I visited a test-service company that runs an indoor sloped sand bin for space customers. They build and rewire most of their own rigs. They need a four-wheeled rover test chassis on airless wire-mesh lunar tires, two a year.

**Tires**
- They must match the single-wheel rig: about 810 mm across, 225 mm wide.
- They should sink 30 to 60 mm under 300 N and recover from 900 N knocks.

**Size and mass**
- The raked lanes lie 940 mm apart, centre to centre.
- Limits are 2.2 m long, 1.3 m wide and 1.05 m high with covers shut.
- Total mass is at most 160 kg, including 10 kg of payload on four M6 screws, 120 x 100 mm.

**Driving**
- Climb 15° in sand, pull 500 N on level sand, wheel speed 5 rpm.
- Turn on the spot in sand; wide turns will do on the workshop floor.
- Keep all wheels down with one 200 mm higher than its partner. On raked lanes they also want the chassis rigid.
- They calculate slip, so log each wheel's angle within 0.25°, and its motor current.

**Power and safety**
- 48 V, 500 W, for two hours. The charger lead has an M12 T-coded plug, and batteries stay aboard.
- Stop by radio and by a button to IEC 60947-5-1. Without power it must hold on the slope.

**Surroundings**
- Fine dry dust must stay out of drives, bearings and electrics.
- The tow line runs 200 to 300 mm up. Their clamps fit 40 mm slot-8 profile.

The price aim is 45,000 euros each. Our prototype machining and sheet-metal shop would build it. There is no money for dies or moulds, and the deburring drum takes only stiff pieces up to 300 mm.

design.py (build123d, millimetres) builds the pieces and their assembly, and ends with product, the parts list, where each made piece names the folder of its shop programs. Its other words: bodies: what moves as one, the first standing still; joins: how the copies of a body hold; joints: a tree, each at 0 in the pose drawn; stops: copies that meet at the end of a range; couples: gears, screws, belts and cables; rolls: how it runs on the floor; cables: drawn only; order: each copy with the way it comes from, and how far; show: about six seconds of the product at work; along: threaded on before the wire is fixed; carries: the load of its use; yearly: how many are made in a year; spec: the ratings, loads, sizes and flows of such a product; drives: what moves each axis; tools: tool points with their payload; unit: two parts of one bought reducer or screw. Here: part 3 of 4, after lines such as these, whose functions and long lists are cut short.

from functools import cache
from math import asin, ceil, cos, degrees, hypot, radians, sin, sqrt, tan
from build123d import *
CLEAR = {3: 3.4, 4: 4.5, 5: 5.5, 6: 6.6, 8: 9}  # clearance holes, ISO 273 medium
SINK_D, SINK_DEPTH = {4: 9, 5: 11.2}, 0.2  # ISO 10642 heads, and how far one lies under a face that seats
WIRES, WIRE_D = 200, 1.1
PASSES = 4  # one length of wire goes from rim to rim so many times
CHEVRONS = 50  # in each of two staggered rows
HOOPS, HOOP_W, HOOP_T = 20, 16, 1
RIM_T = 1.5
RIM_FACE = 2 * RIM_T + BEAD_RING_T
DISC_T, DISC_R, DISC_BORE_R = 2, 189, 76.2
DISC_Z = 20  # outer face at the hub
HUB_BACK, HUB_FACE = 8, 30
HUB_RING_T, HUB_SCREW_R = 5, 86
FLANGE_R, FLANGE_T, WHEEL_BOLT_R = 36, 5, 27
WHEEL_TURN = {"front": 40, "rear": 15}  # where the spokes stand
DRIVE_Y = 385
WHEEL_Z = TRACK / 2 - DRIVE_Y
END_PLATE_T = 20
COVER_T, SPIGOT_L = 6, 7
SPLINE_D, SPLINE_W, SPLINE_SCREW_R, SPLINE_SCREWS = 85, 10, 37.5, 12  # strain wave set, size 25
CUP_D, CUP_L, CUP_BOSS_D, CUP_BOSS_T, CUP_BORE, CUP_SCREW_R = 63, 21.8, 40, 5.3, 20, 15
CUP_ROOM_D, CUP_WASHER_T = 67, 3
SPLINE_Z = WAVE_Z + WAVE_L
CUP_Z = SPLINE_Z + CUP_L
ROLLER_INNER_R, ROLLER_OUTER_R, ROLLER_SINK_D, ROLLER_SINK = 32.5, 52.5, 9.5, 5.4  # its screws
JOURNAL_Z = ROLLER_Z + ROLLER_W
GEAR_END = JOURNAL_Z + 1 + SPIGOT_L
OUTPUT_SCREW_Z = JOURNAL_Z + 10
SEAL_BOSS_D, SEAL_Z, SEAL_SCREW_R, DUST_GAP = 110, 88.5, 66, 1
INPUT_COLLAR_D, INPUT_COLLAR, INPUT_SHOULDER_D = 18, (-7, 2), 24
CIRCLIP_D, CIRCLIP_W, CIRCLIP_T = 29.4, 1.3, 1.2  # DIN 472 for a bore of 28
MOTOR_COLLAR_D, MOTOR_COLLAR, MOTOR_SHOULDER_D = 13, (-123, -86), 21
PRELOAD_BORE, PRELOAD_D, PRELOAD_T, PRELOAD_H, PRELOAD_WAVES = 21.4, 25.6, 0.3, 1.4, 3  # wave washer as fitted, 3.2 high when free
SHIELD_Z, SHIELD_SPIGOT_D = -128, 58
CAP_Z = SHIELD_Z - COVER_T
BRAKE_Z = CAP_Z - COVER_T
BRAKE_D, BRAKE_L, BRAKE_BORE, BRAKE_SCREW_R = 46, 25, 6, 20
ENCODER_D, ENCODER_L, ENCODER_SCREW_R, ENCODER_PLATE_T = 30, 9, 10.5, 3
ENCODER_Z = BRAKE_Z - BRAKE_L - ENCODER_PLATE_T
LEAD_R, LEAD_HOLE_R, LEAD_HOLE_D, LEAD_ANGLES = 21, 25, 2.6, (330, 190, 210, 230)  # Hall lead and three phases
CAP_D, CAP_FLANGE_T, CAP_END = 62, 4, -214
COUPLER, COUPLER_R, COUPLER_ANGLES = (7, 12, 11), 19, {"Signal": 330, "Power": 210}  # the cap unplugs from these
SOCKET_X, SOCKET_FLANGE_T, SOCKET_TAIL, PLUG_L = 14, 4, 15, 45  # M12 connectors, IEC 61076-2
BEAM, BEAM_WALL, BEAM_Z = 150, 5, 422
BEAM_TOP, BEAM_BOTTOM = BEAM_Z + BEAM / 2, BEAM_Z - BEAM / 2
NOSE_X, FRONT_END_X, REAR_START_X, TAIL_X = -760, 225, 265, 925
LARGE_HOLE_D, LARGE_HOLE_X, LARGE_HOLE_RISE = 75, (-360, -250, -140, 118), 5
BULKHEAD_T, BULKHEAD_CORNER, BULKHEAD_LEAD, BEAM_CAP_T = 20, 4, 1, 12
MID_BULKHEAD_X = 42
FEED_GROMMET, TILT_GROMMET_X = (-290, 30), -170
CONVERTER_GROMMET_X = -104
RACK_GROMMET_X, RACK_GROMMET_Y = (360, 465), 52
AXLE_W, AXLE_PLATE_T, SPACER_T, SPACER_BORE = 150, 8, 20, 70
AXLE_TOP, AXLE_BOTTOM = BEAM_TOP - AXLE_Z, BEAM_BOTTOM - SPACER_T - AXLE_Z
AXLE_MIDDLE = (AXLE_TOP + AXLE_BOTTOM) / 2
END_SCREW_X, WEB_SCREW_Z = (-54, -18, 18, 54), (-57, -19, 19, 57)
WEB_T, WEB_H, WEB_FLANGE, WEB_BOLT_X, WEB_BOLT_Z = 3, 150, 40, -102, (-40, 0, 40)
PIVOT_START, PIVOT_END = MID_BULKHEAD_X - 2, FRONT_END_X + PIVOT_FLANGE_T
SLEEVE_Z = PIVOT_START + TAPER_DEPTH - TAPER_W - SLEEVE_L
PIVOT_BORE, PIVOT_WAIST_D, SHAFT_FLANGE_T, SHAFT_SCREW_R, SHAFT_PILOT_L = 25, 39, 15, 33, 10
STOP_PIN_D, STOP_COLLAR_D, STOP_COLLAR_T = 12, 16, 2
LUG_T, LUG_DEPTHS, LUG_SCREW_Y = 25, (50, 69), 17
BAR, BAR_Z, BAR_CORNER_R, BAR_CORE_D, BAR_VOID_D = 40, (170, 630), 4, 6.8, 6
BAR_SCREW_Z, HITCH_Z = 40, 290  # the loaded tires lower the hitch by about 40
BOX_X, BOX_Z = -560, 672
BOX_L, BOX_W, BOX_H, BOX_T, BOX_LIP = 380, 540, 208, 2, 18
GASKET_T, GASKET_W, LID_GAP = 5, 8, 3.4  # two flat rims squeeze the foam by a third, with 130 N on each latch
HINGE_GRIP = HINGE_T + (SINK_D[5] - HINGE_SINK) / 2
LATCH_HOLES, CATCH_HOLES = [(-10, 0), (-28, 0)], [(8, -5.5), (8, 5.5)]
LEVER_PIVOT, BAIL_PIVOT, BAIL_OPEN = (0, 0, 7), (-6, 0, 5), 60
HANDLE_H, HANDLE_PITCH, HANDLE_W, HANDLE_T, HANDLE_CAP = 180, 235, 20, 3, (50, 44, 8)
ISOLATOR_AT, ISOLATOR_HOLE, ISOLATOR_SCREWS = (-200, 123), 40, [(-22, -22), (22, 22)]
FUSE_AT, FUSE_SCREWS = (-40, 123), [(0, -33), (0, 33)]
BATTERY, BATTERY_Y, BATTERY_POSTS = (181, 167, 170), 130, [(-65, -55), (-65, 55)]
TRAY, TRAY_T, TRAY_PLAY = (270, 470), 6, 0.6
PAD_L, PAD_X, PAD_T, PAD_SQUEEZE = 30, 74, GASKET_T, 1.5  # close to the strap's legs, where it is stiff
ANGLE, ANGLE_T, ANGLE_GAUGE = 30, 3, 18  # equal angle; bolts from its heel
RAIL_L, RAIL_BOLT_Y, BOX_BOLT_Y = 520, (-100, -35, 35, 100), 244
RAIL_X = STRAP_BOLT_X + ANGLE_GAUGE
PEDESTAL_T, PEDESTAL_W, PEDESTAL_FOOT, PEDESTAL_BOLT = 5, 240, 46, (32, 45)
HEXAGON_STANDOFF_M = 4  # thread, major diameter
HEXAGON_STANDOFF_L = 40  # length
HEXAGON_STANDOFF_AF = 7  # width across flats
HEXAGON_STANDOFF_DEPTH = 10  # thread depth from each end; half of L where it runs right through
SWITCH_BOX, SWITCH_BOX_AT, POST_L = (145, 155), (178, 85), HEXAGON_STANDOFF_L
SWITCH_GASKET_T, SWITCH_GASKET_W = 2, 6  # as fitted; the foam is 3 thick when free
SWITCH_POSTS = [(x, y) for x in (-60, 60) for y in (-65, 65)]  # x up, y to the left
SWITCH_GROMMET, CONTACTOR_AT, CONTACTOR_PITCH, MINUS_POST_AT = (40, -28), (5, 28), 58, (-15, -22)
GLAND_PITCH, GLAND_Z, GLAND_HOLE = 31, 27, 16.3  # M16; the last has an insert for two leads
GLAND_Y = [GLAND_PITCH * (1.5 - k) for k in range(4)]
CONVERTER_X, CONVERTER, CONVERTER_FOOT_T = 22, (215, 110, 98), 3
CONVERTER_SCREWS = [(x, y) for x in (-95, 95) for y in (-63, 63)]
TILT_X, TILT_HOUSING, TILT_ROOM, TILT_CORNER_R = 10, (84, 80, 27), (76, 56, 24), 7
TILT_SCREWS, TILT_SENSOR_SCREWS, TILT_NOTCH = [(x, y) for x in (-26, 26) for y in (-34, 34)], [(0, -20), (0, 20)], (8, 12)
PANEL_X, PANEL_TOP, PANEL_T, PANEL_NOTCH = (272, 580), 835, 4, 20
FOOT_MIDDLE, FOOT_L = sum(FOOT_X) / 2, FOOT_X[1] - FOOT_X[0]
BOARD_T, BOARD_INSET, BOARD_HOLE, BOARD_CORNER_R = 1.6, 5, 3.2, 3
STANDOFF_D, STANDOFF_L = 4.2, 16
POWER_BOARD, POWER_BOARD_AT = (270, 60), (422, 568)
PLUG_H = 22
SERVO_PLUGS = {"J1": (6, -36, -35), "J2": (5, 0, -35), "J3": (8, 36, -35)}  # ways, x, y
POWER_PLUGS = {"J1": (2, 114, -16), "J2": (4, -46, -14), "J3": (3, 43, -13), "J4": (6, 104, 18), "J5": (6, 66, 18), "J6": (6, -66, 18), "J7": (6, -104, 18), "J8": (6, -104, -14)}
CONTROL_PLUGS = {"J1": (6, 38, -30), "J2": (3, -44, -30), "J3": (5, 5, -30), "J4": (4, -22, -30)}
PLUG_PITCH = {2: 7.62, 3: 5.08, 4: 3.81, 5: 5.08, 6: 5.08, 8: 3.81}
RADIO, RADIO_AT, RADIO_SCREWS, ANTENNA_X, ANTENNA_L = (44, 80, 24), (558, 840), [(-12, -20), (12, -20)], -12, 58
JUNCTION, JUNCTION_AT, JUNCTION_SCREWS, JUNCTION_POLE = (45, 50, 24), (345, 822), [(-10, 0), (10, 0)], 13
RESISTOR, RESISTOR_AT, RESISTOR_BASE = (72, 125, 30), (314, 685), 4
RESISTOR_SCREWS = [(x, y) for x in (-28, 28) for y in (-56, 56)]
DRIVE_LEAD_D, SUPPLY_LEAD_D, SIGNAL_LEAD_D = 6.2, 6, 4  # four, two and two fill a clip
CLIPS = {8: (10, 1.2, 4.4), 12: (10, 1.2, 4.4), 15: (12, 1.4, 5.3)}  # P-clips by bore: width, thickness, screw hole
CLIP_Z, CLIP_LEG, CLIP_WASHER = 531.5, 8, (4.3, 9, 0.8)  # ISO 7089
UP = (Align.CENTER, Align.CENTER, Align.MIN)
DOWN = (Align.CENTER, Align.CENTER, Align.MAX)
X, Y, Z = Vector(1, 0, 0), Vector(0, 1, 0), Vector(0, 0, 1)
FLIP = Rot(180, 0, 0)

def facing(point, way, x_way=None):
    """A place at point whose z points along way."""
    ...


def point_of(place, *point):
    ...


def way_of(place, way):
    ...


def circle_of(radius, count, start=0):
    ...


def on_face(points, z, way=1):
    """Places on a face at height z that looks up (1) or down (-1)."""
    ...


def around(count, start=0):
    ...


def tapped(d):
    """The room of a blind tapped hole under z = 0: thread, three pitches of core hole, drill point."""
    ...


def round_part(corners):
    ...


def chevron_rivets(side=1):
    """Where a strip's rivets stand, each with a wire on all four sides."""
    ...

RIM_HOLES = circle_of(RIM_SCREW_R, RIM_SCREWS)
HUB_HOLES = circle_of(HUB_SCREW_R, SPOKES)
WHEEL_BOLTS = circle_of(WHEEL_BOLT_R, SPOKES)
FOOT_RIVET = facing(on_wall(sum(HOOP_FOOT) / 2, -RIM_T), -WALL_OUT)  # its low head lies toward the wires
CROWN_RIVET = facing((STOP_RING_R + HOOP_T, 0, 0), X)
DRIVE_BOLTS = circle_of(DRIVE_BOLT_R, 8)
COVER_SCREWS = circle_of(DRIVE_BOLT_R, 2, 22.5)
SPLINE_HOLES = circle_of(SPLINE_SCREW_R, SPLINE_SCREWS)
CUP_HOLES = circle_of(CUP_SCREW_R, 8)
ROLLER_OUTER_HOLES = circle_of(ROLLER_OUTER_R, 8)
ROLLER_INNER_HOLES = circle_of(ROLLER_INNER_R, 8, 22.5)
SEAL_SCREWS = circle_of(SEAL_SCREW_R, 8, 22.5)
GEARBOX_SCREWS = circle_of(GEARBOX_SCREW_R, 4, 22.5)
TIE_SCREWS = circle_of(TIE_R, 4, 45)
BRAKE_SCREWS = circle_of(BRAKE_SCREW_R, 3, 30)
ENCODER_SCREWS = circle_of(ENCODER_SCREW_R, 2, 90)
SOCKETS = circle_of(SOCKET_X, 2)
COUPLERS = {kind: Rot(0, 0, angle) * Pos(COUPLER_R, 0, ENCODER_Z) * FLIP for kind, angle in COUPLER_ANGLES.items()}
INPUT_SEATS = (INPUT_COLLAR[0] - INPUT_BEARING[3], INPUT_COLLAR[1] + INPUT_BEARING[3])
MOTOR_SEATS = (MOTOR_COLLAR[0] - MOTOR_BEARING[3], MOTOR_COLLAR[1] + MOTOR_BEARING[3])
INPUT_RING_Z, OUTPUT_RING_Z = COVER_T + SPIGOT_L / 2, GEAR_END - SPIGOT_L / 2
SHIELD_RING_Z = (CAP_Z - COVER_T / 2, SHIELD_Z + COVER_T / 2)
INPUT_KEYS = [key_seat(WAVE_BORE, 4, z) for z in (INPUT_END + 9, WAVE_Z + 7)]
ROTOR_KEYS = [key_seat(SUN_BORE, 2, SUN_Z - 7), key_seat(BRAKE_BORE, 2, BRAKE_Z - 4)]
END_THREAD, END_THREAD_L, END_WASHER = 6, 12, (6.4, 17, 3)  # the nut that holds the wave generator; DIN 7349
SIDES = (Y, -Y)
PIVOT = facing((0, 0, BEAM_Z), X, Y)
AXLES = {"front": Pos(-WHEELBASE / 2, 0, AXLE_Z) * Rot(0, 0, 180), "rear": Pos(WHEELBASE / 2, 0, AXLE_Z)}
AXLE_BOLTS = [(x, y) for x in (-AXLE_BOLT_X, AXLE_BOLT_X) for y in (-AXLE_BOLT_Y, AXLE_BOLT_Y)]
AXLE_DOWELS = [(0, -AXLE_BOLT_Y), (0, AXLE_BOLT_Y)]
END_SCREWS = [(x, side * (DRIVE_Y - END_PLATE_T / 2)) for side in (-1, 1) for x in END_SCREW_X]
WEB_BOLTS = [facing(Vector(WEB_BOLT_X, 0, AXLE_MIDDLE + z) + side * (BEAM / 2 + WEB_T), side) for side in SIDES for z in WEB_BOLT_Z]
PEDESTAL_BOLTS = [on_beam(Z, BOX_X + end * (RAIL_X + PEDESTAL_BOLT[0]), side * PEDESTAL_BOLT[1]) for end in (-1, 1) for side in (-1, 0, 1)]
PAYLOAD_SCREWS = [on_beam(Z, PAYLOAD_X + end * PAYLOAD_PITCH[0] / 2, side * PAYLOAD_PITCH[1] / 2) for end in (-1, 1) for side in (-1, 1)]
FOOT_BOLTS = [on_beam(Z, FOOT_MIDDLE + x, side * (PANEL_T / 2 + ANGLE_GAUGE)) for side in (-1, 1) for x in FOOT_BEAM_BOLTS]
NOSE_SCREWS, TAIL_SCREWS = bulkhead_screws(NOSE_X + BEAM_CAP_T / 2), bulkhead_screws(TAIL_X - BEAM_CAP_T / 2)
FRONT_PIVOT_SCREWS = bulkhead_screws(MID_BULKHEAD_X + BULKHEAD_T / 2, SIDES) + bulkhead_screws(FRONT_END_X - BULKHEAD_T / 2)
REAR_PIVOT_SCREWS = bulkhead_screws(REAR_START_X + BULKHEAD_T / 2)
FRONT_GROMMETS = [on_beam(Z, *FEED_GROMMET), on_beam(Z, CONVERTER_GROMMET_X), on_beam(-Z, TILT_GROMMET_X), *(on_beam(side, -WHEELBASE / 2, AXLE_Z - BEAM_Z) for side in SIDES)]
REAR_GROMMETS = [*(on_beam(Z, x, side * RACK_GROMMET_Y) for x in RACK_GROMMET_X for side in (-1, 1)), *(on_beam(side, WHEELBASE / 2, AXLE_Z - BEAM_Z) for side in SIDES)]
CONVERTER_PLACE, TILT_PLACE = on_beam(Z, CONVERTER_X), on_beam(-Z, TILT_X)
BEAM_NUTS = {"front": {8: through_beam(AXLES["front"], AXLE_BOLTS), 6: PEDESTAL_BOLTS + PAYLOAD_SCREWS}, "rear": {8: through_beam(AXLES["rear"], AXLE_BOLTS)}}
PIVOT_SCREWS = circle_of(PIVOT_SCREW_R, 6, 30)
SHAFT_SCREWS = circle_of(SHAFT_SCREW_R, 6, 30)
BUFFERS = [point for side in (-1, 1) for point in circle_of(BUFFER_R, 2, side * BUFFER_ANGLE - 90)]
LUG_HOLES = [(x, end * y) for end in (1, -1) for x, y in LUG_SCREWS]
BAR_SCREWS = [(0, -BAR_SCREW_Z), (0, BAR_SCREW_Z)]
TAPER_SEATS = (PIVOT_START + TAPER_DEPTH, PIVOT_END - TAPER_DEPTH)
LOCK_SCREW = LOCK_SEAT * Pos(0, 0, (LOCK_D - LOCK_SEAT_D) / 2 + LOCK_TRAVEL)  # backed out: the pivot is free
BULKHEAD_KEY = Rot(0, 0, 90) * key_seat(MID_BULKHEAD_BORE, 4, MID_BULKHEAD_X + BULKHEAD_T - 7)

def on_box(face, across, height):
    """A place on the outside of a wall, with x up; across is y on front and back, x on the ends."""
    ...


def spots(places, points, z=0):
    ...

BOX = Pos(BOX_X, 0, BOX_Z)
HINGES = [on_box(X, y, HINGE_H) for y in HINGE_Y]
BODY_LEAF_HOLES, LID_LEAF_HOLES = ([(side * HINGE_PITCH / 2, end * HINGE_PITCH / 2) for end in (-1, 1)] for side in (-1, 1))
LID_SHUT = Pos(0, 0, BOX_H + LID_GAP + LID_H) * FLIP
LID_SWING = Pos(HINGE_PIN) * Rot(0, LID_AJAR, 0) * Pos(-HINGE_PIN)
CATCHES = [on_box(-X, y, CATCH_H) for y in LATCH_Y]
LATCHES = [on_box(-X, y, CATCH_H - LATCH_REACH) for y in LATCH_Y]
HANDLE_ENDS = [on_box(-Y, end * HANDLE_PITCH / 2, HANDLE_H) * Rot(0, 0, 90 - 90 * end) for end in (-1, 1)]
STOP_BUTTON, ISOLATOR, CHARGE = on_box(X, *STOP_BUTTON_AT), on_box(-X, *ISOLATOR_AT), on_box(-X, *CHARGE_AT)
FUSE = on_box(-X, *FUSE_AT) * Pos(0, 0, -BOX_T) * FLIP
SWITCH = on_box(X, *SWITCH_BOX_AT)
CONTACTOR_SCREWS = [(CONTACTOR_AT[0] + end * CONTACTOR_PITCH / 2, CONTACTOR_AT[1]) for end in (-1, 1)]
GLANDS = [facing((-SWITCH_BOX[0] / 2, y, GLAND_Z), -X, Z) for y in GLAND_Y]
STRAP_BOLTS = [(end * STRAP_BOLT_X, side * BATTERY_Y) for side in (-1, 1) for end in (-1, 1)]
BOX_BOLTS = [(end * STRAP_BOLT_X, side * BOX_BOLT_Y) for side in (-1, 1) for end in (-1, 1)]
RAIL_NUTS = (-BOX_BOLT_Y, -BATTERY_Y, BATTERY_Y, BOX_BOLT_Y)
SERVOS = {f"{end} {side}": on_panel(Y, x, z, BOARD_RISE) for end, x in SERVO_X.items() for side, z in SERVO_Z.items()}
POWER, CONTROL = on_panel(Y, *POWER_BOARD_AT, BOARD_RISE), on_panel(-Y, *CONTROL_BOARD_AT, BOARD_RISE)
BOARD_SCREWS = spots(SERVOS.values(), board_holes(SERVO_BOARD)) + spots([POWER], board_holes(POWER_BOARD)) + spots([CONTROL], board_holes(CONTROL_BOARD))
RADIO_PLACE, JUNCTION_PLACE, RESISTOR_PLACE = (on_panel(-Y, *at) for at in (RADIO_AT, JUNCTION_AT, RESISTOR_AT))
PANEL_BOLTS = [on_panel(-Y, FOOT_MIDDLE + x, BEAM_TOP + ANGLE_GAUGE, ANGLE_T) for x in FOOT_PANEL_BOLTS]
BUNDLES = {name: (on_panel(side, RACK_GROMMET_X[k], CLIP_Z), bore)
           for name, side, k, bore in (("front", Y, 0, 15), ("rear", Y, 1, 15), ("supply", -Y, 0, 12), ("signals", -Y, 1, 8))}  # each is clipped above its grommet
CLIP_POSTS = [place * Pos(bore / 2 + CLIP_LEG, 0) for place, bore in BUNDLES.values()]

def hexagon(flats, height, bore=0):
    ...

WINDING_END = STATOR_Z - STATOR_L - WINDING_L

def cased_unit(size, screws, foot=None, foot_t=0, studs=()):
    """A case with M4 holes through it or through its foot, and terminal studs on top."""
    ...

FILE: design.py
def make_dust_cap():
    return round_part([(0, 0), (4.3, 0), (4.3, -7), (6, -7), (6, 0), (7.5, 0), (7.5, 6, 1), (0, 6)])


def make_battery():
    return cased_unit(BATTERY, (), studs=BATTERY_POSTS)


def make_fuse_holder():
    return cased_unit((24, 54, 16), FUSE_SCREWS, (20, 78), 4, [(0, -15), (0, 15)])


def make_contactor():
    return cased_unit((46, 46, 26), circle_of(CONTACTOR_PITCH / 2, 2), (CONTACTOR_PITCH + 12, 20), 3, [(0, -14), (0, 14)])


def make_hexagon_standoff_standoff():
    up = (Align.CENTER, Align.CENTER, Align.MIN)
    with BuildPart() as standoff:
        Cylinder(0.59 * HEXAGON_STANDOFF_AF, HEXAGON_STANDOFF_L, align=up)
        chamfer(standoff.edges().filter_by(GeomType.CIRCLE), 0.08 * HEXAGON_STANDOFF_AF)  # turned ends, which cut the hexagon's corners
        with BuildSketch():
            RegularPolygon(HEXAGON_STANDOFF_AF / 2, 6, major_radius=False, rotation=30)
        extrude(amount=HEXAGON_STANDOFF_L, mode=Mode.INTERSECT)
        with Locations((0, 0, 0), (0, 0, HEXAGON_STANDOFF_L - HEXAGON_STANDOFF_DEPTH)):
            Cylinder(HEXAGON_STANDOFF_M / 2, HEXAGON_STANDOFF_DEPTH, align=up, mode=Mode.SUBTRACT)  # threads, at their major diameter
    return standoff.part


def make_minus_post():
    with BuildPart() as post:
        add(hexagon(18, 22))
        Cylinder(3, 34, align=UP)
        add(FLIP * tapped(4), mode=Mode.SUBTRACT)
    return post.part


def make_tilt_sensor():
    return cased_unit((40, 30, 16), TILT_SENSOR_SCREWS, (20, 50), 3)


def make_converter():
    length, width, height = CONVERTER
    with BuildPart() as unit:
        with BuildSketch(Plane.XZ) as side:
            Polygon((-length / 2, 0), (length / 2, 0), (length / 2, height), (25 - length / 2, height), (-length / 2, 25), align=None)
            fillet(side.vertices().group_by(Axis.Y)[-1], 12)
        extrude(amount=width / 2, both=True)
        with BuildSketch(Plane.XZ):  # cooling ribs
            with Locations(*[(5, z) for z in (30, 55, 80)]):
                SlotOverall(115, 12)
        extrude(amount=width / 2 + 3, both=True)
        Box(length, BEAM - 8, CONVERTER_FOOT_T, align=UP)
        with Locations(*CONVERTER_SCREWS):
            Hole(CLEAR[4] / 2)
    return unit.part


def make_radio():
    with BuildPart() as radio:
        add(cased_unit(RADIO, RADIO_SCREWS))
        with Locations((0, 12, RADIO[2])):
            with GridLocations(0, 12, 1, 4):
                Box(RADIO[0], 3, 3, mode=Mode.SUBTRACT)
    return radio.part


def make_antenna():
    return round_part([(0, 0), (4.5, 0), (4.5, 14), (3.5, 16), (3, ANTENNA_L, 1), (0, ANTENNA_L)])


def make_junction_block():
    with BuildPart() as block:
        add(cased_unit(JUNCTION, JUNCTION_SCREWS))
        with Locations((0, 0, JUNCTION[2])):
            with GridLocations(24, 2 * JUNCTION_POLE, 2, 2):
                Hole(4, 5)  # its terminal screws lie in these wells
    return block.part


def make_braking_resistor():
    with BuildPart() as resistor:
        Box(*RESISTOR[:2], RESISTOR_BASE, align=UP)
        Box(RESISTOR[0] - 20, RESISTOR[1] - 25, RESISTOR[2] / 2, align=UP)
        with GridLocations(10, 0, 8, 1):
            Box(2, RESISTOR[1] - 25, RESISTOR[2], align=UP)
        with Locations(*RESISTOR_SCREWS):
            Hole(CLEAR[4] / 2)
    return resistor.part


def make_board_plug(ways):
    """An upright keyed header with its screw plug in it."""
    pitch = PLUG_PITCH[ways]
    with BuildPart() as plug:
        Box(ways * pitch + 2, 8.6, 12, align=UP)
        with Locations((0, 0, PLUG_H)):
            Box(ways * pitch, 12, PLUG_H - 12, align=DOWN)
        with Locations((0, 6, PLUG_H - 5)):
            with GridLocations(pitch, 0, ways, 1):
                Box(pitch - 1.2, 4, 4, mode=Mode.SUBTRACT)
    return plug.part


# ======== Assembly: where each copy lies, what it moves with, and the order
PLACES, JOINS, ORDER = {}, [], []
BODIES = {"front": []}
HERE = Location()


def numbers(vector, digits=3):
    return [round(value, digits) + 0 for value in vector]


class Group:
    """Pieces that are put together aside; places and ways are given in the group's own frame."""

    def __init__(self, name, body, frame=HERE):
        self.name, self.body, self.frame, self.steps = name, body, frame, []

    def aside(self, name, place=HERE, body=None):
        return Group(f"{self.name} {name}", body or self.body, self.frame * place)

    def copy(self, piece, place=HERE, body=None):
        PLACES.setdefault(piece, []).append(self.frame * place)
        name = f"{piece}-{len(PLACES[piece])}"
        BODIES.setdefault(body or self.body, []).append(name)
        return name

    def step(self, copies, way, travel=150, then=None):
        way = way_of(self.frame, way).normalized()
        self.steps.append({"put": copies, **({"path": [numbers(way * travel), numbers(then)]} if then else {"from": numbers(way, 5), "travel": travel})})
        return copies

    def put(self, piece, way=Z, place=HERE, body=None, travel=150):
        return self.step([self.copy(piece, place, body)], way, travel)[0]

    def unit(self, pieces, way, place=HERE):
        """The parts of one bought unit, as piece: body."""
        return self.step([self.copy(piece, place, body) for piece, body in pieces.items()], way)

    def each(self, piece, places, body=None, travel=150, then=None, way=Z, fan=0.1):
        """Copies that come along their own way; those within fan degrees of each other share a step."""
        names, batches = [], []
        for place in places:
            names.append(self.copy(piece, place, body))
            own = way_of(place, way)
            if not batches or own.get_angle(batches[-1][0][1]) > fan:
                batches.append([])
            batches[-1].append((names[-1], own))
        for batch in batches:
            self.step([name for name, _ in batch], batch[len(batch) // 2][1], travel, then)
        return names

    def bolt(self, head, d, length, places, grip):
        """Screws with lock nuts."""
        self.each(f"{head} screw M{d}x{length}", places)
        self.each(f"Lock nut M{d}", [place * Pos(0, 0, -grip) * FLIP for place in places], travel=120)

    def add(self, group, way=Z, travel=150):
        ORDER.append({"group": group.name, "steps": group.steps})
        self.step([f"@{group.name}"], way, travel)


def join(how, first, *others):
    JOINS.extend([other, first, how] for other in others)


def build_tire(tire):
    rings = [tire.put("Mesh clamp ring", way, side) for way, side in ((Z, HERE), (-Z, FLIP))]
    stop_ring = tire.put("Stop ring")
    hoops = tire.each("Stop hoop", around(HOOPS), way=X, travel=120)
    for ring, piece, place in ((stop_ring, "Crown rivet", CROWN_RIVET), (rings[0], "Foot rivet", FOOT_RIVET), (rings[1], "Foot rivet", FLIP * FOOT_RIVET)):
        for hoop, rivet in zip(hoops, tire.each(piece, [turn * place for turn in around(HOOPS)], travel=10)):
            JOINS.extend([rivet, held, "stake"] for held in (hoop, ring))  # a blind rivet is upset by its mandrel
    for way, side in ((Z, HERE), (-Z, FLIP * Rot(0, 0, 45))):  # an eighth of a turn staggers the notches, as the loops are staggered
        tire.put("Bead ring", way, side * Pos(0, 0, RIM_T))
    for layer in ("Inner mesh wire", "Outer mesh wire"):
        tire.steps.append({"put": [tire.copy(layer, turn) for turn in around(WIRES // PASSES)], "in_place": "threaded"})  # woven by hand, and hooked into the notches
    for way, side in ((Z, HERE), (-Z, FLIP)):
        tire.put("Rim", way, side)


def build_tread(wheel, hand):
    strips = []
    for piece, side, start in (("Left chevron", 1, 0), ("Right chevron", -1, 180 / CHEVRONS)):
        turns = [hand * turn for turn in around(CHEVRONS, start)]
        row = wheel.each(piece, turns, way=Vector(1, 0.15, 0.6 * side), travel=20, fan=27)
        for place in chevron_rivets(side):
            for strip, rivet in zip(row, wheel.each("Tread rivet", [turn * place for turn in turns], travel=10, fan=60)):
                join("stake", strip, rivet)  # its mandrel spreads the rivet behind the wires, which it clamps to the strip
        strips += row
    return strips


def build_wheel(wheel, hand):
    """hand turns the tire over on the right side, so that all chevrons point the same way."""
    tire = wheel.aside("tire", hand)
    build_tire(tire)
    wheel.steps += tire.steps
    wheel.put("Wheel disc", Z, Pos(0, 0, DISC_Z) * FLIP)
    wheel.bolt("Button", 4, 20, on_face(RIM_HOLES, RIM_FACE + DISC_T), 2 * RIM_FACE + DISC_T)
    strips = build_tread(wheel, hand)
    wheel.put("Hub", -Z)
    wheel.put("Hub ring", Z, Pos(0, 0, DISC_Z))
    wheel.each("Button screw M6x16", on_face(HUB_HOLES, DISC_Z + HUB_RING_T))
    return strips


def press_bearings(group, shaft, size, fixed, seats):
    for way, z in seats:
        inner, _ = group.unit({f"Bearing {size} inner ring": None, f"Bearing {size} outer ring": fixed}, way, Pos(0, 0, z))
        join("press", shaft, inner)


def build_gear(drive, corner, turn):
    """From the output inward: bearing, shaft, seal, strain wave set, input cover, planetary stage."""
    wheel, fast, rotor = (f"{corner} {link}" for link in ("wheel", "input", "rotor"))
    drive.put("Gear housing")
    drive.unit({"Crossed roller outer ring": None, "Crossed roller inner ring": wheel}, Z)
    PLACES["Crossed roller inner ring"][-1] *= turn
    drive.each("Cap screw M5x20", on_face(ROLLER_OUTER_HOLES, JOURNAL_Z - ROLLER_SINK))
    drive.put("Output shaft", Z, turn, wheel)
    drive.each("Cap screw M5x20", [turn * place for place in on_face(ROLLER_INNER_HOLES, OUTPUT_SCREW_Z)], wheel)
    seal = drive.aside("seal cover")
    join("press", seal.put("Seal cover"), seal.put("Output seal", -Z, Pos(0, 0, SEAL_Z) * FLIP))
    seal.put("Seal cover O-ring", -Z, Pos(0, 0, OUTPUT_RING_Z))
    drive.add(seal, Z)
    drive.each("Cap screw M4x14", on_face(SEAL_SCREWS, GEAR_END + COVER_T))
    washer_z = CUP_Z - CUP_BOSS_T - CUP_WASHER_T
    drive.put("Friction shim", -Z, turn * Pos(0, 0, CUP_Z), wheel)
    drive.put("Flexspline", -Z, turn, wheel)
    drive.put("Cup washer", -Z, turn * Pos(0, 0, washer_z), wheel)
    drive.each("Cap screw M4x16", [turn * place for place in on_face(CUP_HOLES, washer_z, -1)], wheel)
    drive.put("Circular spline", -Z)
    drive.each("Cap screw M4x18", on_face(SPLINE_HOLES, SPLINE_Z - SPLINE_W, -1))

    stage = drive.aside("input stage", body=fast)
    press_bearings(stage, stage.put("Input shaft"), 6902, drive.body, ((Z, INPUT_COLLAR[1]), (-Z, INPUT_SEATS[0])))
    stage.put("Input cover", -Z, body=drive.body)
    stage.put("Circlip", Z, Pos(0, 0, INPUT_SEATS[1] + (CIRCLIP_W - CIRCLIP_T) / 2), drive.body)
    stage.put("Input cover O-ring", Z, Pos(0, 0, INPUT_RING_Z), drive.body)
    stage.each("Key 4x4x10", INPUT_KEYS)
    stage.put("Wave generator", Z)
    stage.put("End washer", Z, Pos(0, 0, SPLINE_Z))
    stage.put("Lock nut M6", Z, Pos(0, 0, SPLINE_Z + END_WASHER[2]))
    drive.add(stage, -Z)
    drive.each("Countersunk screw M4x14", on_face(COVER_SCREWS, SINK_DEPTH, -1))
    drive.unit({"Gearbox case": None, "Gearbox carrier": fast, "Gearbox sun": rotor}, -Z)
    drive.each("Cap screw M5x16", on_face(GEARBOX_SCREWS, -END_PLATE_T - COVER_T, -1))


def build_motor(motor, rotor_body):
    housing = motor.put("Motor housing")
    join("glue", housing, motor.unit(dict.fromkeys(("Stator", "Windings", "Hall board")), -Z)[0])
    rotor = motor.aside("rotor", body=rotor_body)
    shaft = rotor.put("Rotor shaft")
    join("glue", shaft, rotor.put("Rotor", -Z))
    press_bearings(rotor, shaft, 6000, motor.body, ((Z, MOTOR_COLLAR[1]), (-Z, MOTOR_SEATS[0])))
    motor.add(rotor, -Z)
    shield = motor.aside("shield")
    shield.put("Motor shield")
    for way, z in zip((-Z, Z), SHIELD_RING_Z):
        shield.put("Shield O-ring", way, Pos(0, 0, z))
    shield.put("Wave washer", Z, Pos(0, 0, MOTOR_SEATS[0] - PRELOAD_H))  # it preloads both bearings through the sliding outer ring
    motor.add(shield, -Z)
    motor.each("Key 2x2x8", ROTOR_KEYS, rotor_body)
    motor.unit({"Brake body": None, "Brake armature": None, "Brake disc": rotor_body}, -Z)
    plate = motor.put("Encoder plate", -Z, Pos(0, 0, ENCODER_Z))
    motor.each("Cap screw M3x35", on_face(BRAKE_SCREWS, ENCODER_Z, -1))
    join("press", shaft, motor.unit({"Encoder": None, "Encoder wheel": rotor_body}, -Z)[1])
    motor.each("Cap screw M3x12", on_face(ENCODER_SCREWS, ENCODER_Z - ENCODER_L, -1))
    join("glue", plate, *[motor.put(f"{kind} coupler", -Z, place) for kind, place in COUPLERS.items()])
    cap = motor.aside("cap")  # its sockets go in first; their pigtails are plugged in while it stands 120 mm off
    cap.put("Motor cap")
    for kind, place in zip(("Signal", "Power"), on_face(SOCKETS, CAP_END, -1)):
        cap.put(f"{kind} socket", -Z, place)
        cap.put(f"{kind} plug", -Z, place * Pos(0, 0, SOCKET_FLANGE_T))
    motor.add(cap, -Z)

CORNERS = {f"{end} {side}": (end, facing(axle.position + way * DRIVE_Y, way, Z.cross(way)))
           for end, axle in AXLES.items() for side, way in (("left", -Y), ("right", Y))}  # each drive's frame, with y up


def build_axle(end):
    axle = Group(f"{end} axle", end, AXLES[end])
    for way, z, face, grip, length in ((1, AXLE_TOP, AXLE_TOP + AXLE_PLATE_T, AXLE_PLATE_T + BEAM_WALL, 25),
                                       (-1, AXLE_BOTTOM - AXLE_PLATE_T, AXLE_BOTTOM - AXLE_PLATE_T, AXLE_PLATE_T + SPACER_T + BEAM_WALL, 45)):
        if way < 0:
            axle.put("Axle spacer", -Z, Pos(0, 0, AXLE_BOTTOM))
        plate = axle.put("Axle plate", Z * way, Pos(0, 0, z))
        join("press", plate, *axle.each(f"Dowel 8x{grip + 3}", on_face(AXLE_DOWELS, face, -way), way=-Z))
        axle.each(f"Cap screw M8x{length}", on_face(AXLE_BOLTS, face, way))
    for corner in (f"{end} left", f"{end} right"):
        drive = Group(f"{corner} drive", end, CORNERS[corner][1])
        build_gear(drive, corner, Rot(0, 0, WHEEL_TURN[end]))
        motor = drive.aside("motor")
        build_motor(motor, f"{corner} rotor")
        drive.add(motor, -Z)
        drive.each("Cap screw M4x70", on_face(TIE_SCREWS, CAP_Z - CAP_FLANGE_T, -1))
        drive.put("Axle end plate", -Z, Pos(0, 0, -END_PLATE_T / 2), travel=300)
        drive.each("Cap screw M6x40", on_face(DRIVE_BOLTS, -END_PLATE_T, -1))
        axle.add(drive, way_of(axle.frame.inverse() * drive.frame, Z), 300)
    axle.each("Cap screw M8x20", on_face(END_SCREWS, AXLE_TOP + AXLE_PLATE_T) + on_face(END_SCREWS, AXLE_BOTTOM - AXLE_PLATE_T, -1))
    for side in (HERE, FLIP):
        place = Pos(0, 0, AXLE_MIDDLE) * side
        axle.put("Axle web", -X, place, travel=60)
        axle.each("Button screw M5x12", [place * facing((-AXLE_W / 2 - WEB_T, DRIVE_Y - END_PLATE_T / 2, z), -X) for z in WEB_SCREW_Z])
    axle.each("Button screw M5x8", WEB_BOLTS)
    return axle.steps


def build_pivot():
    bearing = {"Taper bearing cup": "front", "Taper bearing cone": "rear"}
    front = Group("pivot housing", "front", PIVOT)
    housing = front.put("Pivot housing")
    stops = front.aside("stops", Pos(0, 0, FRONT_END_X))
    plate = stops.put("Pivot bulkhead", Z, Pos(0, 0, -BULKHEAD_T))
    pins = stops.each("Stop pin", on_face(BUFFERS, 0))
    join("press", plate, *pins)
    for pin, buffer in zip(pins, stops.each("Buffer", on_face(BUFFERS, STOP_COLLAR_T))):
        join("press", pin, buffer)
    front.add(stops, -Z, 250)
    front.each("Button screw M6x25", on_face(PIVOT_SCREWS, PIVOT_END))
    front.put("Pivot lock screw", -X, LOCK_SCREW, "pivot lock")
    cone = front.unit(bearing, Z, Pos(0, 0, TAPER_SEATS[1]))[1]
    join("press", housing, front.put("Pivot seal", Z, Pos(0, 0, PIVOT_END) * FLIP))

    pivot = Group("pivot", "rear", PIVOT)
    pivot.put("Shaft bulkhead", Z, Pos(0, 0, REAR_START_X))
    join("press", pivot.put("Pivot shaft", -Z), cone)
    pivot.each("Cap screw M8x30", on_face(SHAFT_SCREWS, REAR_START_X - SHAFT_FLANGE_T, -1))
    pivot.each("Stop lug", [turn * Pos(0, 0, REAR_START_X - LUG_T) for turn in around(2)], way=-Z)
    pivot.each("Cap screw M8x40", on_face(LUG_HOLES, REAR_START_X + BULKHEAD_T))
    pivot.add(front, -Z, 280)
    pivot.unit(bearing, -Z, Pos(0, 0, TAPER_SEATS[0]) * FLIP)
    pivot.put("Seal sleeve", -Z, Pos(0, 0, SLEEVE_Z))
    join("press", housing, pivot.put("Pivot seal", -Z, Pos(0, 0, PIVOT_START), "front"))
    pivot.put("Pivot locknut", -Z, Pos(0, 0, SLEEVE_Z) * FLIP)
    pivot.each("Key 4x4x10", [BULKHEAD_KEY], "front")
    pivot.put("Middle bulkhead", -Z, Pos(0, 0, MID_BULKHEAD_X), "front")
    return pivot


def build_switch_box(box):
    case = box.aside("switch box", SWITCH)
    case.put("Switch box")
    case.each("Cable gland", GLANDS)
    case.each("Gland nut", [place * Pos(0, 0, -BOX_T) * FLIP for place in GLANDS], travel=15, then=X * 100)
    box.add(case, X)
    inside = box.aside("switch gear", SWITCH * Pos(0, 0, BOX_T))
    inside.put("Box grommet", Z, Pos(SWITCH_GROMMET))
    inside.each("Hexagon post", on_face(SWITCH_POSTS, 0))
    inside.put("Minus post", Z, Pos(MINUS_POST_AT))
    inside.each("Button screw M4x12", on_face(SWITCH_POSTS + [MINUS_POST_AT], -2 * BOX_T, -1))
    inside.put("Contactor", Z, Pos(CONTACTOR_AT))
    inside.bolt("Cap", 4, 14, on_face(CONTACTOR_SCREWS, 3), 3 + 2 * BOX_T)
    cover = inside.aside("lid", Pos(0, 0, POST_L))
    join("glue", cover.put("Switch box lid"), cover.put("Switch box gasket", -Z, Pos(0, 0, -SWITCH_GASKET_T)))
    inside.add(cover)
    inside.each("Button screw M4x8", on_face(SWITCH_POSTS, POST_L + BOX_T))
    box.steps += inside.steps


def build_box():
    box = Group("box", "front", BOX)
    body = box.put("Box body")
    join("press", body, *box.each("Press nut", [place * FLIP for place in spots(HINGES, BODY_LEAF_HOLES, -BOX_T)]))
    ends = box.put("Handle box end", -Y), box.put("Plain box end", Y, Rot(0, 0, 180))
    join("weld", body, *ends)
    rim = box.put("Box rim", Z, Pos(0, 0, BOX_H - BOX_T))
    join("weld", rim, body, *ends)
    join("glue", rim, box.put("Lid gasket", Z, Pos(0, 0, BOX_H)))
    box.put("Handle strap", -Y, on_box(-Y, 0, HANDLE_H))
    box.each("Handle cap", HANDLE_ENDS)
    box.bolt("Button", 5, 20, spots(HANDLE_ENDS, [(0, 0)], HANDLE_CAP[2]), HANDLE_CAP[2] + BOX_T)
    for side, place in zip(("left", "right"), LATCHES):
        box.put("Latch base", -X, place)
        box.bolt("Button", 3, 8, spots([place], LATCH_HOLES, 1), 1 + BOX_T)
        box.step([box.copy("Latch lever", place, f"{side} latch"), box.copy("Latch bail", place * Pos(BAIL_PIVOT) * Rot(0, -BAIL_OPEN, 0), f"{side} bail")], -X)
    box.unit({"Stop button body": None, "Stop button head": "stop button"}, X, STOP_BUTTON)
    box.put("Stop button nut", -X, STOP_BUTTON * Pos(0, 0, -BOX_T) * FLIP)
    box.put("Stop button contacts", -X, STOP_BUTTON)
    box.unit({"Isolator": None, "Isolator knob": "isolator"}, -X, ISOLATOR)
    box.bolt("Cap", 4, 14, spots([ISOLATOR], ISOLATOR_SCREWS, 6), 6 + BOX_T)
    box.put("Fuse holder", X, FUSE)
    box.bolt("Button", 4, 12, [place * FLIP for place in spots([FUSE], FUSE_SCREWS, -BOX_T)], 4 + BOX_T)
    box.put("Charge socket", -X, CHARGE)
    box.put("Gland nut", X, CHARGE * Pos(0, 0, -BOX_T) * FLIP)
    box.put("Dust cap", -X, CHARGE * Pos(0, 0, SOCKET_FLANGE_T))
    build_switch_box(box)
    return box


def build_battery_bay():
    bay = Group("bay", "front", BOX)
    for turn in around(2):
        bay.put("Pedestal", Z, turn * Pos(RAIL_X, 0, BEAM_TOP - BOX_Z))
    bay.each("Cap screw M6x20", [BOX.inverse() * place * Pos(0, 0, PEDESTAL_T) for place in PEDESTAL_BOLTS])
    for end, turn in zip(("rear", "front"), around(2)):
        rail = bay.aside(f"{end} rail", turn * facing((RAIL_X, 0, 0), -Z, -Y))
        join("press", rail.put("Box rail"), *rail.each("Rail nut", on_face([(x, ANGLE_GAUGE) for x in RAIL_NUTS], ANGLE_T)))
        bay.add(rail)
        bay.bolt("Cap", 6, 20, [turn * facing((RAIL_X + PEDESTAL_T, y, -ANGLE_GAUGE), X) for y in RAIL_BOLT_Y], PEDESTAL_T + ANGLE_T)
    bay.add(build_box())
    bay.each("Button screw M6x16", on_face(BOX_BOLTS, BOX_T), travel=250)
    bay.put("Battery tray", Z, Pos(0, 0, BOX_T), travel=250)
    bay.each("Strap sleeve", on_face(STRAP_BOLTS, BOX_T), travel=250)
    for side, y in (("left", -BATTERY_Y), ("right", BATTERY_Y)):
        bay.put("Battery", Z, Pos(0, y, BOX_T), travel=250)
        strap = bay.aside(f"{side} strap", Pos(0, y, BOX_T))
        pads = on_face(circle_of(PAD_X, 2), BATTERY[2] - PAD_SQUEEZE)
        join("glue", strap.put("Battery strap", Z, Pos(0, 0, TRAY_T)), *strap.each("Battery pad", pads, travel=200, way=-Z))
        bay.add(strap, Z, 250)
    bay.each("Cap screw M6x20", on_face(STRAP_BOLTS, 2 * BOX_T + TRAY_T), travel=250)

    lid = bay.aside("lid", LID_SWING, "lid")
    join("weld", lid.put("Box lid", Z, LID_SHUT), lid.put("Box rim", -Z, Pos(0, 0, BOX_H + LID_GAP)))
    lid.each("Latch catch", CATCHES)
    lid.bolt("Button", 3, 8, spots(CATCHES, CATCH_HOLES, 1), 1 + BOX_T)
    for place in HINGES:
        lid.step([lid.copy("Hinge lid leaf", place), bay.copy("Hinge body leaf", place)], X)
    lid.bolt("Countersunk", 5, 16, spots(HINGES, LID_LEAF_HOLES, HINGE_GRIP), HINGE_GRIP + BOX_T)
    bay.add(lid)
    bay.each("Countersunk screw M5x12", spots(HINGES, BODY_LEAF_HOLES, HINGE_GRIP))
    return bay.steps


def build_electronics():
    panel = Group("panel", "rear")
    join("press", panel.put("Electronics panel"), *panel.each("Board standoff", spots(BOARD_SCREWS, [(0, 0)], -STANDOFF_L), way=-Z))
    for side, turn in zip(SIDES, around(2)):
        panel.put("Panel foot", side, Pos(FOOT_MIDDLE, 0, BEAM_TOP) * turn * Pos(0, PANEL_T / 2))
    panel.bolt("Cap", 6, 20, PANEL_BOLTS, PANEL_T + 2 * ANGLE_T)
    rack = Group("rack", "rear")
    rack.add(panel)
    rack.each("Button screw M5x8", spots(FOOT_BOLTS, [(0, 0)], ANGLE_T))
    for piece, place, screws, high, length in (("Radio", RADIO_PLACE, RADIO_SCREWS, RADIO[2], 35), ("Junction block", JUNCTION_PLACE, JUNCTION_SCREWS, JUNCTION[2], 35),
                                               ("Braking resistor", RESISTOR_PLACE, RESISTOR_SCREWS, RESISTOR_BASE, 14)):
        rack.put(piece, -Y, place)
        rack.bolt("Cap", 4, length, spots([place], screws, high), high + PANEL_T)
    rack.put("Antenna", Z, RADIO_PLACE * facing((ANTENNA_X, RADIO[1] / 2, RADIO[2] / 2), Y))
    boards = [(f"{corner} servo", "Servo board", place, SERVO_PLUGS) for corner, place in SERVOS.items()]
    for name, piece, place, plugs in boards + [("distribution", "Distribution board", POWER, POWER_PLUGS), ("controller", "Controller board", CONTROL, CONTROL_PLUGS)]:
        card = rack.aside(name, place)
        bare = card.put(piece)
        join("solder", bare, *card.step([card.copy(f"Board plug {ways}-way", Pos(x, y, BOARD_T)) for ways, x, y in plugs.values()], Z))
        rack.add(card, way_of(place, Z))
    rack.each("Button screw M3x8", spots(BOARD_SCREWS, [(0, 0)], BOARD_T))
    rack.each("Hexagon post", CLIP_POSTS)
    rack.each("Button screw M4x12", [post * Pos(0, 0, -PANEL_T) * FLIP for post in CLIP_POSTS])
    for (place, bore), post in zip(BUNDLES.values(), CLIP_POSTS):
        seat = post * Pos(0, 0, POST_L + 2 * CLIPS[bore][1])
        for piece, spot in ((f"P-clip {bore}", place * Pos(0, 0, POST_L)), ("Clip washer", seat), ("Button screw M4x12", seat * Pos(0, 0, CLIP_WASHER[2]))):
            rack.each(piece, [spot])
    return rack.steps


def build_tail():
    tail = Group("tail", "rear", PIVOT * Pos(0, 0, TAIL_X))
    tail.put("Test bar", Z, facing((0, BAR_Z[0] - BEAM_Z, BAR / 2), Y, X))
    for way, place in zip((-Y, Y), on_face(BAR_SCREWS, 0, -1)):
        tail.put("Slot nut", way, place, travel=260)
    tail.put("Beam cap", -Z, Pos(0, 0, -BEAM_CAP_T))
    tail.each("Cap screw M8x22", on_face(BAR_SCREWS, -BEAM_CAP_T, -1))
    hitch = Pos(0, HITCH_Z - BEAM_Z, BAR)
    tail.put("Slot nut", -Y, hitch)
    tail.put("Hitch washer", Z, hitch)
    tail.put("Hitch eye", Z, hitch * Pos(0, 0, 2))
    return tail


TREADS = {}


def build_rover():
    rover = Group("rover", "front")
    rover.add(build_pivot())
    for piece, body, way, screws, grommets in (("Front beam", "front", -X, FRONT_PIVOT_SCREWS, FRONT_GROMMETS), ("Rear beam", "rear", X, REAR_PIVOT_SCREWS, REAR_GROMMETS)):
        tube = rover.put(piece, way, body=body, travel=250)
        for d, places in BEAM_NUTS[body].items():
            join("stake", tube, *rover.each(f"Rivet nut M{d}", places, body))
        rover.each("Button screw M6x16", screws, body)
        rover.each("Beam grommet", grommets, body)
    rover.steps += build_axle("front") + build_axle("rear") + build_battery_bay() + build_electronics()
    rover.each("Button screw M6x16", PAYLOAD_SCREWS)
    rover.put("Converter", Z, CONVERTER_PLACE)
    rover.each("Button screw M4x8", spots([CONVERTER_PLACE], CONVERTER_SCREWS, CONVERTER_FOOT_T))
    rover.put("Tilt sensor", -Z, TILT_PLACE)
    rover.each("Button screw M4x8", spots([TILT_PLACE], TILT_SENSOR_SCREWS, 3))
    rover.put("Tilt housing", -Z, TILT_PLACE)
    rover.each("Cap screw M4x35", spots([TILT_PLACE], TILT_SCREWS, TILT_HOUSING[2]))
    rover.put("Beam cap", -X, PIVOT * Pos(0, 0, NOSE_X))
    rover.each("Button screw M6x16", NOSE_SCREWS)
    rover.add(build_tail(), X)
    rover.each("Button screw M6x16", TAIL_SCREWS, "rear")
    for corner, (end, frame) in CORNERS.items():
        wheel = Group(f"{corner} wheel", f"{corner} wheel", frame * Pos(0, 0, WHEEL_Z) * Rot(0, 0, WHEEL_TURN[end]))
        TREADS[corner] = build_wheel(wheel, HERE if corner.endswith("left") else FLIP)
        outward = way_of(frame, Z)
        rover.add(wheel, outward)
        rover.put("Centre flange", outward, wheel.frame * Pos(0, 0, HUB_FACE), wheel.body)
        rover.each("Wheel bolt", spots([wheel.frame], WHEEL_BOLTS, HUB_FACE + FLANGE_T), wheel.body)
    ORDER.extend(rover.steps)


build_rover()


# ======== Harness
def cable(d, colour, *points):
    """A lead through these corners, each bent to three and a half diameters."""
    points = [Vector(p) for p in points]
    ways = [(b - a).normalized() for a, b in zip(points, points[1:])]
    through = [(points[0], ways[0])]
    for corner, come, go in zip(points[1:], ways, ways[1:]):
        reach = max(3.5 * d * tan(radians(come.get_angle(go) / 2)), 1)
        through += [(corner - come * reach, come), (corner + go * reach, go)]
    through.append((points[-1], ways[-1]))
    return {"d": d, "finish": f"{colour} plastic", "through": [["front" if p.X < FRONT_END_X else "rear", numbers(p, 2), numbers(way)] for p, way in through]}


def local(place, *points):
    return [point_of(place, p) for p in points]


def through_pivot(lane):
    """Seven leads lie round the stop loop's in the shaft's bore."""
    y, z = [*circle_of(8, 7), (0, 0)][lane]
    return [(0, y, BEAM_Z + z), (REAR_START_X + 35, y, BEAM_Z + z)]


def up_through(bundle, d, angle):
    """Out of the beam and through the bundle's clip, in whose loop the lead lies at that angle."""
    place, bore = BUNDLES[bundle]
    x, z = circle_of((bore - d) / 2, 1, angle)[0]
    return local(place, *[(x, y, POST_L + CLIPS[bore][1] + bore / 2 + z) for y in (BEAM_Z + 25 - CLIP_Z, 16)])


def to_plug(board_place, plugs, name, out, aside=0):
    """Two corners: out above a board's plug, then its mouth."""
    _, x, y = plugs[name]
    return local(board_place, (x + aside, y, BOARD_T + PLUG_H + out), (x + aside, y, BOARD_T + PLUG_H))


def drive_wires(frame):
    """Under the cap: phases and brake to the power coupler, Hall sensors and encoder to the signal coupler, and a pigtail from each to its socket."""
    def at(r, angle, z):
        return (*circle_of(r, 1, angle)[0], z)
    power, signal, tail = COUPLERS["Power"], COUPLERS["Signal"], CAP_END + SOCKET_TAIL
    depth, width, height = COUPLER
    pins = [point_of(signal, depth / 2, 0, 6), *(point_of(power, depth / 2, y, 6) for y in (4.5, 0, -4.5))]
    wires = []
    for angle, pin, start, d, colour in zip(LEAD_ANGLES, pins, (1.2, 0, 0, 0), (1.6, 1.4, 1.4, 1.4), ("grey", "red", "yellow", "blue")):
        wires.append(cable(d, colour, *local(frame, at(LEAD_R, angle, WINDING_END - start), at(LEAD_R, angle, WINDING_END - 3), at(LEAD_HOLE_R, angle, SHIELD_Z + COVER_T + 1.5),
                                             at(LEAD_HOLE_R, angle, ENCODER_Z - 1.5), pin)))
    for side in (-1, 1):
        angle, beside = COUPLER_ANGLES["Power"] + side * 42, BRAKE_D / 2 + 4.5
        wires.append(cable(1.1, "black", *local(frame, at(BRAKE_D / 2, angle, BRAKE_Z - 12), at(beside, angle, BRAKE_Z - 12), at(beside, angle, ENCODER_Z - 6), point_of(power, 0, -side * width / 2, 6))))
    wires.append(cable(1.6, "grey", *local(frame, at(ENCODER_D / 2, 25, ENCODER_Z - 6), at(COUPLER_R, 5, ENCODER_Z - 6), point_of(signal, 0, -width / 2, 6))))
    # A pigtail lies in a loop of 150 mm, so that the cap comes off far enough to unplug it
    for kind, side, d, colour, levels in (("Power", -1, 3.5, "black", (6.5, 8, 11, 13, 13, 13)), ("Signal", 1, 2.5, "grey", (5, 3, 3, 3, 8, 10.5))):
        start, socket = point_of(COUPLERS[kind], 0, 0, height), (side * SOCKET_X, 0)
        loop = [(start.X, start.Y), *(at(LEAD_HOLE_R + 2, COUPLER_ANGLES[kind] - side * 60 * k, 0)[:2] for k in range(1, 5)), socket]
        wires.append(cable(d, colour, *local(frame, start, *[(*p, tail + level) for p, level in zip(loop, levels)], (*socket, tail))))
    return wires


def drive_leads(corner, lanes):
    """From a drive's two plugs, through the beam and up the panel to its servo board."""
    end, frame = CORNERS[corner]
    mouth, upper = CAP_END - SOCKET_FLANGE_T - PLUG_L, corner.endswith("left")
    leads = []
    for side, plug, colour, lane in zip((1, -1), ("J3", "J2"), ("dark grey", "black"), lanes):
        level = 0 if upper else 7
        along_axle = local(frame, (side * SOCKET_X, 0, mouth), (side * SOCKET_X, 0, mouth - 6), (side * 4, level - 3, mouth - 34), (side * 4, level - 3, 30 + side * 5 - DRIVE_Y))
        above, mouth_on_board = to_plug(SERVOS[corner], SERVO_PLUGS, plug, 34 if upper else 24)
        leads.append(cable(DRIVE_LEAD_D, colour, *along_axle, *(through_pivot(lane) if end == "front" else []),
                           *up_through(end, DRIVE_LEAD_D, (90 - side * 45) * (1 if upper else -1)), (above.X, above.Y, POWER_BOARD_AT[1] + 25), above, mouth_on_board))
    return leads


def supply_leads():
    """Batteries, fuse, charging socket, isolator, contactor and stop button."""
    def post(y, k, up=0):
        return point_of(BOX, BATTERY_POSTS[k][0], y + BATTERY_POSTS[k][1], BOX_T + BATTERY[2] + 10 + up)

    def stud(k):
        return local(BOX * ISOLATOR, (22 * k - 11, 0, -34), (22 * k - 11, 0, -62 - 10 * k))

    def into_switch_box(x, y):
        return local(BOX * SWITCH * Pos(SWITCH_GROMMET), (BOX_H - 8 - SWITCH_BOX_AT[1] - SWITCH_GROMMET[0], y, -50), (x, y, -35), (x, y, 34))
    fuse = [local(BOX * FUSE, (0, y, 26), (0, y, 55)) for y in (15, -15)]
    coil = [(CONTACTOR_AT[0] + end * 23, CONTACTOR_AT[1] + 15, 20) for end in (-1, 1)]
    first, second = ([local(BOX * STOP_BUTTON, (x, y, -62), (x, y, -47)) for y in (-12, 12)] for x in (5, -5))  # the button's two contacts
    charge = [local(BOX * CHARGE, (0, y, -SOCKET_TAIL), (0, y, -back)) for y, back in ((-3, 80), (3, 50))]
    live, minus = (CONTACTOR_AT[0], CONTACTOR_AT[1] - 14), MINUS_POST_AT
    hole_x, hole_y = SWITCH_GROMMET

    def to_stop_lead(x, y, height, aside):
        return local(BOX * SWITCH, (hole_x + x, hole_y + y, -62), (hole_x + x, hole_y + y, height), (-36, -45, height), (-36, GLAND_Y[0] + aside, height), (-55, GLAND_Y[0] + aside, GLAND_Z))
    return [
        cable(5, "black", post(-BATTERY_Y, 1), post(-BATTERY_Y, 1, 20), post(BATTERY_Y, 0, 20), post(BATTERY_Y, 0)),
        cable(5, "red", post(-BATTERY_Y, 0), post(-BATTERY_Y, 0, 20), (fuse[0][1].X, fuse[0][1].Y, post(0, 0, 20).Z), *fuse[0][::-1]),
        cable(5, "red", *fuse[1], *stud(0)[::-1]),
        cable(5, "red", *stud(1), (stud(1)[1].X, stud(1)[1].Y, post(0, 0, 30).Z), *into_switch_box(3, 5), *local(BOX * SWITCH, (live[0] + 3, live[1] - 3, 34))),
        cable(5, "black", post(BATTERY_Y, 1), post(BATTERY_Y, 1, 20), *into_switch_box(-3, -5), *local(BOX * SWITCH, (minus[0] + 3, minus[1], 34))),
        cable(3, "red", *charge[0], *local(BOX * FUSE, (-30, -15, 78), (-30, -15, 22), (-4, -15, 22))),
        cable(3, "black", *charge[1], (charge[1][1].X, post(BATTERY_Y, 1).Y, post(BATTERY_Y, 1, -4).Z), post(BATTERY_Y, 1, -4) - X * 4),
        cable(1.4, "yellow", *local(BOX * SWITCH, coil[1], (50, coil[1][1], 20), (hole_x + 7, hole_y - 3, 20), (hole_x + 7, hole_y - 3, -62)), *first[0]),
        cable(1.4, "brown", *first[1][::-1], *to_stop_lead(-7, 3, 12, -1)),
        cable(1.4, "brown", *local(BOX * STOP_BUTTON, *[(x, 15, z) for x, z in ((5.5, -47), (5.5, -55), (-5.5, -55), (-5.5, -47))])),
        cable(1.4, "white", *second[0][::-1], *to_stop_lead(-4, 7, 8, 1)),
        cable(1.4, "blue", *local(BOX * SWITCH, coil[0], (-35, coil[0][1], GLAND_Z + 1), (-55, GLAND_Y[0], GLAND_Z + 1))),
    ] + trunk_leads(live, minus)


def trunk_leads(live, minus):
    """From the switch box and the tilt sensor to the panel, and to the converter."""
    def gland(k, aside=0):
        return local(BOX * SWITCH, (-55, GLAND_Y[k] + aside, GLAND_Z), (-125, GLAND_Y[k] + aside, GLAND_Z))

    def into_beam(dx, dy):
        return [(FEED_GROMMET[0] + dx, FEED_GROMMET[1] + dy, z) for z in (BEAM_TOP + 30, BEAM_Z + dx)]

    def to_junction(side):
        return [*up_through("supply", SUPPLY_LEAD_D, side * 90), *local(JUNCTION_PLACE, *[(12, side * JUNCTION_POLE, z) for z in (RACK_GROMMET_Y + side * 4, JUNCTION[2] - 5)])]

    def to_controller(plug, angle):
        above, mouth = to_plug(CONTROL, CONTROL_PLUGS, plug, 18)
        return [*up_through("signals", SIGNAL_LEAD_D, angle), above - Z * 120, above, mouth]

    def to_converter(side):
        """Inside the beam, so that its top is free for the payload."""
        x, y, low, high = FEED_GROMMET[0] + 7, FEED_GROMMET[1] - 2 - 1.6 * side, BEAM_TOP - 30, BEAM_TOP + 16
        return [*gland(3, 1.6 * side), (x, y, BEAM_TOP + 30), (x, y, low),
                *[(along, -1.6 * side, z) for along, z in ((CONVERTER_GROMMET_X, low), (CONVERTER_GROMMET_X, high), (CONVERTER_X - CONVERTER[0] / 2, high))]]
    return [
        cable(SUPPLY_LEAD_D, "black", *local(BOX * SWITCH, (live[0] - 4, live[1] + 28, 34)), *gland(1), *into_beam(-6, -1), *through_pivot(3), *to_junction(1)),
        cable(SUPPLY_LEAD_D, "black", *local(BOX * SWITCH, (minus[0] - 3, minus[1], 32)), *gland(2), *into_beam(1, 5), *through_pivot(2), *to_junction(-1)),
        cable(SIGNAL_LEAD_D, "black", *gland(0), *into_beam(0, -7), *through_pivot(7), *to_controller("J2", 180)),
        cable(3, "black", *local(BOX * SWITCH, (live[0], live[1] - 4, 34), (live[0], GLAND_Y[3] - 2, 34)), *to_converter(-1)),
        cable(3, "black", *local(BOX * SWITCH, (minus[0] - 3, minus[1], 28), (-40, GLAND_Y[3] + 2, 28)), *to_converter(1)),
        cable(SIGNAL_LEAD_D, "black", *local(TILT_PLACE, (-20, 0, 7), (-55, 0, 7), (-120, 0, 30)), (TILT_GROMMET_X, 0, BEAM_BOTTOM - 22), (TILT_GROMMET_X, 0, BEAM_Z - 20),
              *through_pivot(4), *to_controller("J4", 0)),
    ]


def panel_leads():
    front, back, low = PANEL_X[0] - 10, PANEL_X[1] + 10, POWER_BOARD_AT[1] + POWER_PLUGS["J1"][2]
    feeds = zip(SERVOS.values(), ("J5", "J4", "J7", "J6"))
    leads = [cable(5, "grey", *to_plug(POWER, POWER_PLUGS, plug, 19)[::-1], *to_plug(servo, SERVO_PLUGS, "J1", 19)) for servo, plug in feeds]
    for side, colour in ((1, "red"), (-1, "black")):
        over = local(JUNCTION_PLACE, (-12, side * JUNCTION_POLE, JUNCTION[2] - 5), (-12, side * JUNCTION_POLE, 46), (-48, 30 + side * 12, 34))
        leads.append(cable(5, colour, *over, (front + side * 3, -25, PANEL_TOP - 70), (front + side * 3, -25, low), (front + side * 3, 58, low), *to_plug(POWER, POWER_PLUGS, "J1", 20, -side * 2.5)))
    leads.append(cable(4, "white", *local(RESISTOR_PLACE, (0, 12.5 - RESISTOR[1] / 2, 10), (0, -85, 10)), (front, -12, low + 20), (front, 66, low + 20), *to_plug(POWER, POWER_PLUGS, "J3", 28)))
    leads.append(cable(5, "black", *to_plug(POWER, POWER_PLUGS, "J8", 20)[::-1], (back, 58, low), (back, -20, low), (back, -58, low + 150), *to_plug(CONTROL, CONTROL_PLUGS, "J1", 20)))
    leads.append(cable(4, "black", *to_plug(CONTROL, CONTROL_PLUGS, "J3", 28)[::-1], *local(RADIO_PLACE, (0, -RADIO[1] / 2 - 25, 55), (0, -RADIO[1] / 2 - 25, 12), (0, -RADIO[1] / 2, 12))))
    tail = CONVERTER_X + CONVERTER[0] / 2  # its two leads have service loops, over and under the pivot
    leads.append(cable(6, "black", (tail, 0, low + 20), (tail + 35, 0, low + 20), (tail + 70, 30, low + 60), (front + 20, 85, low + 30), *to_plug(POWER, POWER_PLUGS, "J2", 40, -3.8)))
    hanging = [(150, -86, BEAM_TOP + 15), (130, -86, BEAM_BOTTOM - 30), (160, -30, BEAM_BOTTOM - 110), (175, 30, BEAM_BOTTOM - 110), (190, 92, BEAM_BOTTOM - 30), (190, 92, low)]
    leads.append(cable(6, "black", (tail, -20, low + 5), (tail + 28, -20, low + 5), *hanging, *to_plug(POWER, POWER_PLUGS, "J2", 50, 3.8)))
    return leads


def lashing(hole_x, edge_x, top_x):
    """A cord through two of the beam's holes and over the converter."""
    half = [(hole_x, 0, BEAM_Z + 50), (hole_x, 40, BEAM_Z + 50), (hole_x, 60, BEAM_Z + 33), (hole_x, BEAM / 2 + 3, BEAM_Z + 33), (edge_x, BEAM / 2 + 2, BEAM_TOP + 3), (top_x, CONVERTER[1] / 2 + 5, BEAM_TOP + CONVERTER[2] + 1.5)]
    return cable(2, "green", *[(x, side * y, z) for side in (1, -1) for x, y, z in half[::side]])


def cable_tie():
    """Round the converter's feeds, with its tail left on."""
    x, z = CONVERTER_X - CONVERTER[0] / 2 - 5, BEAM_TOP + 16
    return cable(1.5, "light grey", *[(x, y, z + up) for y, up in ((-1, 6), (6, 6), (6, -6), (-6, -6), (-6, 20), (-10, 200))])


def harness():
    leads = supply_leads() + panel_leads() + [cable_tie(), lashing(LARGE_HOLE_X[2] + 18, -115, -45), lashing(LARGE_HOLE_X[3] - 18, 85, 55)]
    for (corner, (_, frame)), lanes in zip(CORNERS.items(), 2 * [(5, 6), (0, 1)]):
        leads += drive_wires(frame) + drive_leads(corner, lanes)
    return leads


# ======== What is made and what is bought
# The stop hoops are of hard-rolled strip, which yields at 965 MPa
PLATE, SHEET, TITANIUM, SHAFT_STEEL = "aluminium 6061-T6", "aluminium 5052-H32", "titanium grade 2", "alloy steel 42CrMo4"
BRIGHT, MESH, TREAD = "aluminium", "dark grey zinc steel", "dark grey titanium"
ROLLER = "crossed roller bearing RU85, 55 x 120 x 15, both rings bolted, static 29.5 kN"
STRAIN_WAVE = "strain wave reducer, cup set size 25, keyed input, 100 to 1, 67 N m"
GEARBOX = "planetary gearbox 78 mm, 5 to 1, hollow keyed output, 20 N m"
MOTOR = "frameless brushless motor 50 x 14, 48 V 165 W, 0.42 N m at 4.4 A, Hall sensors"
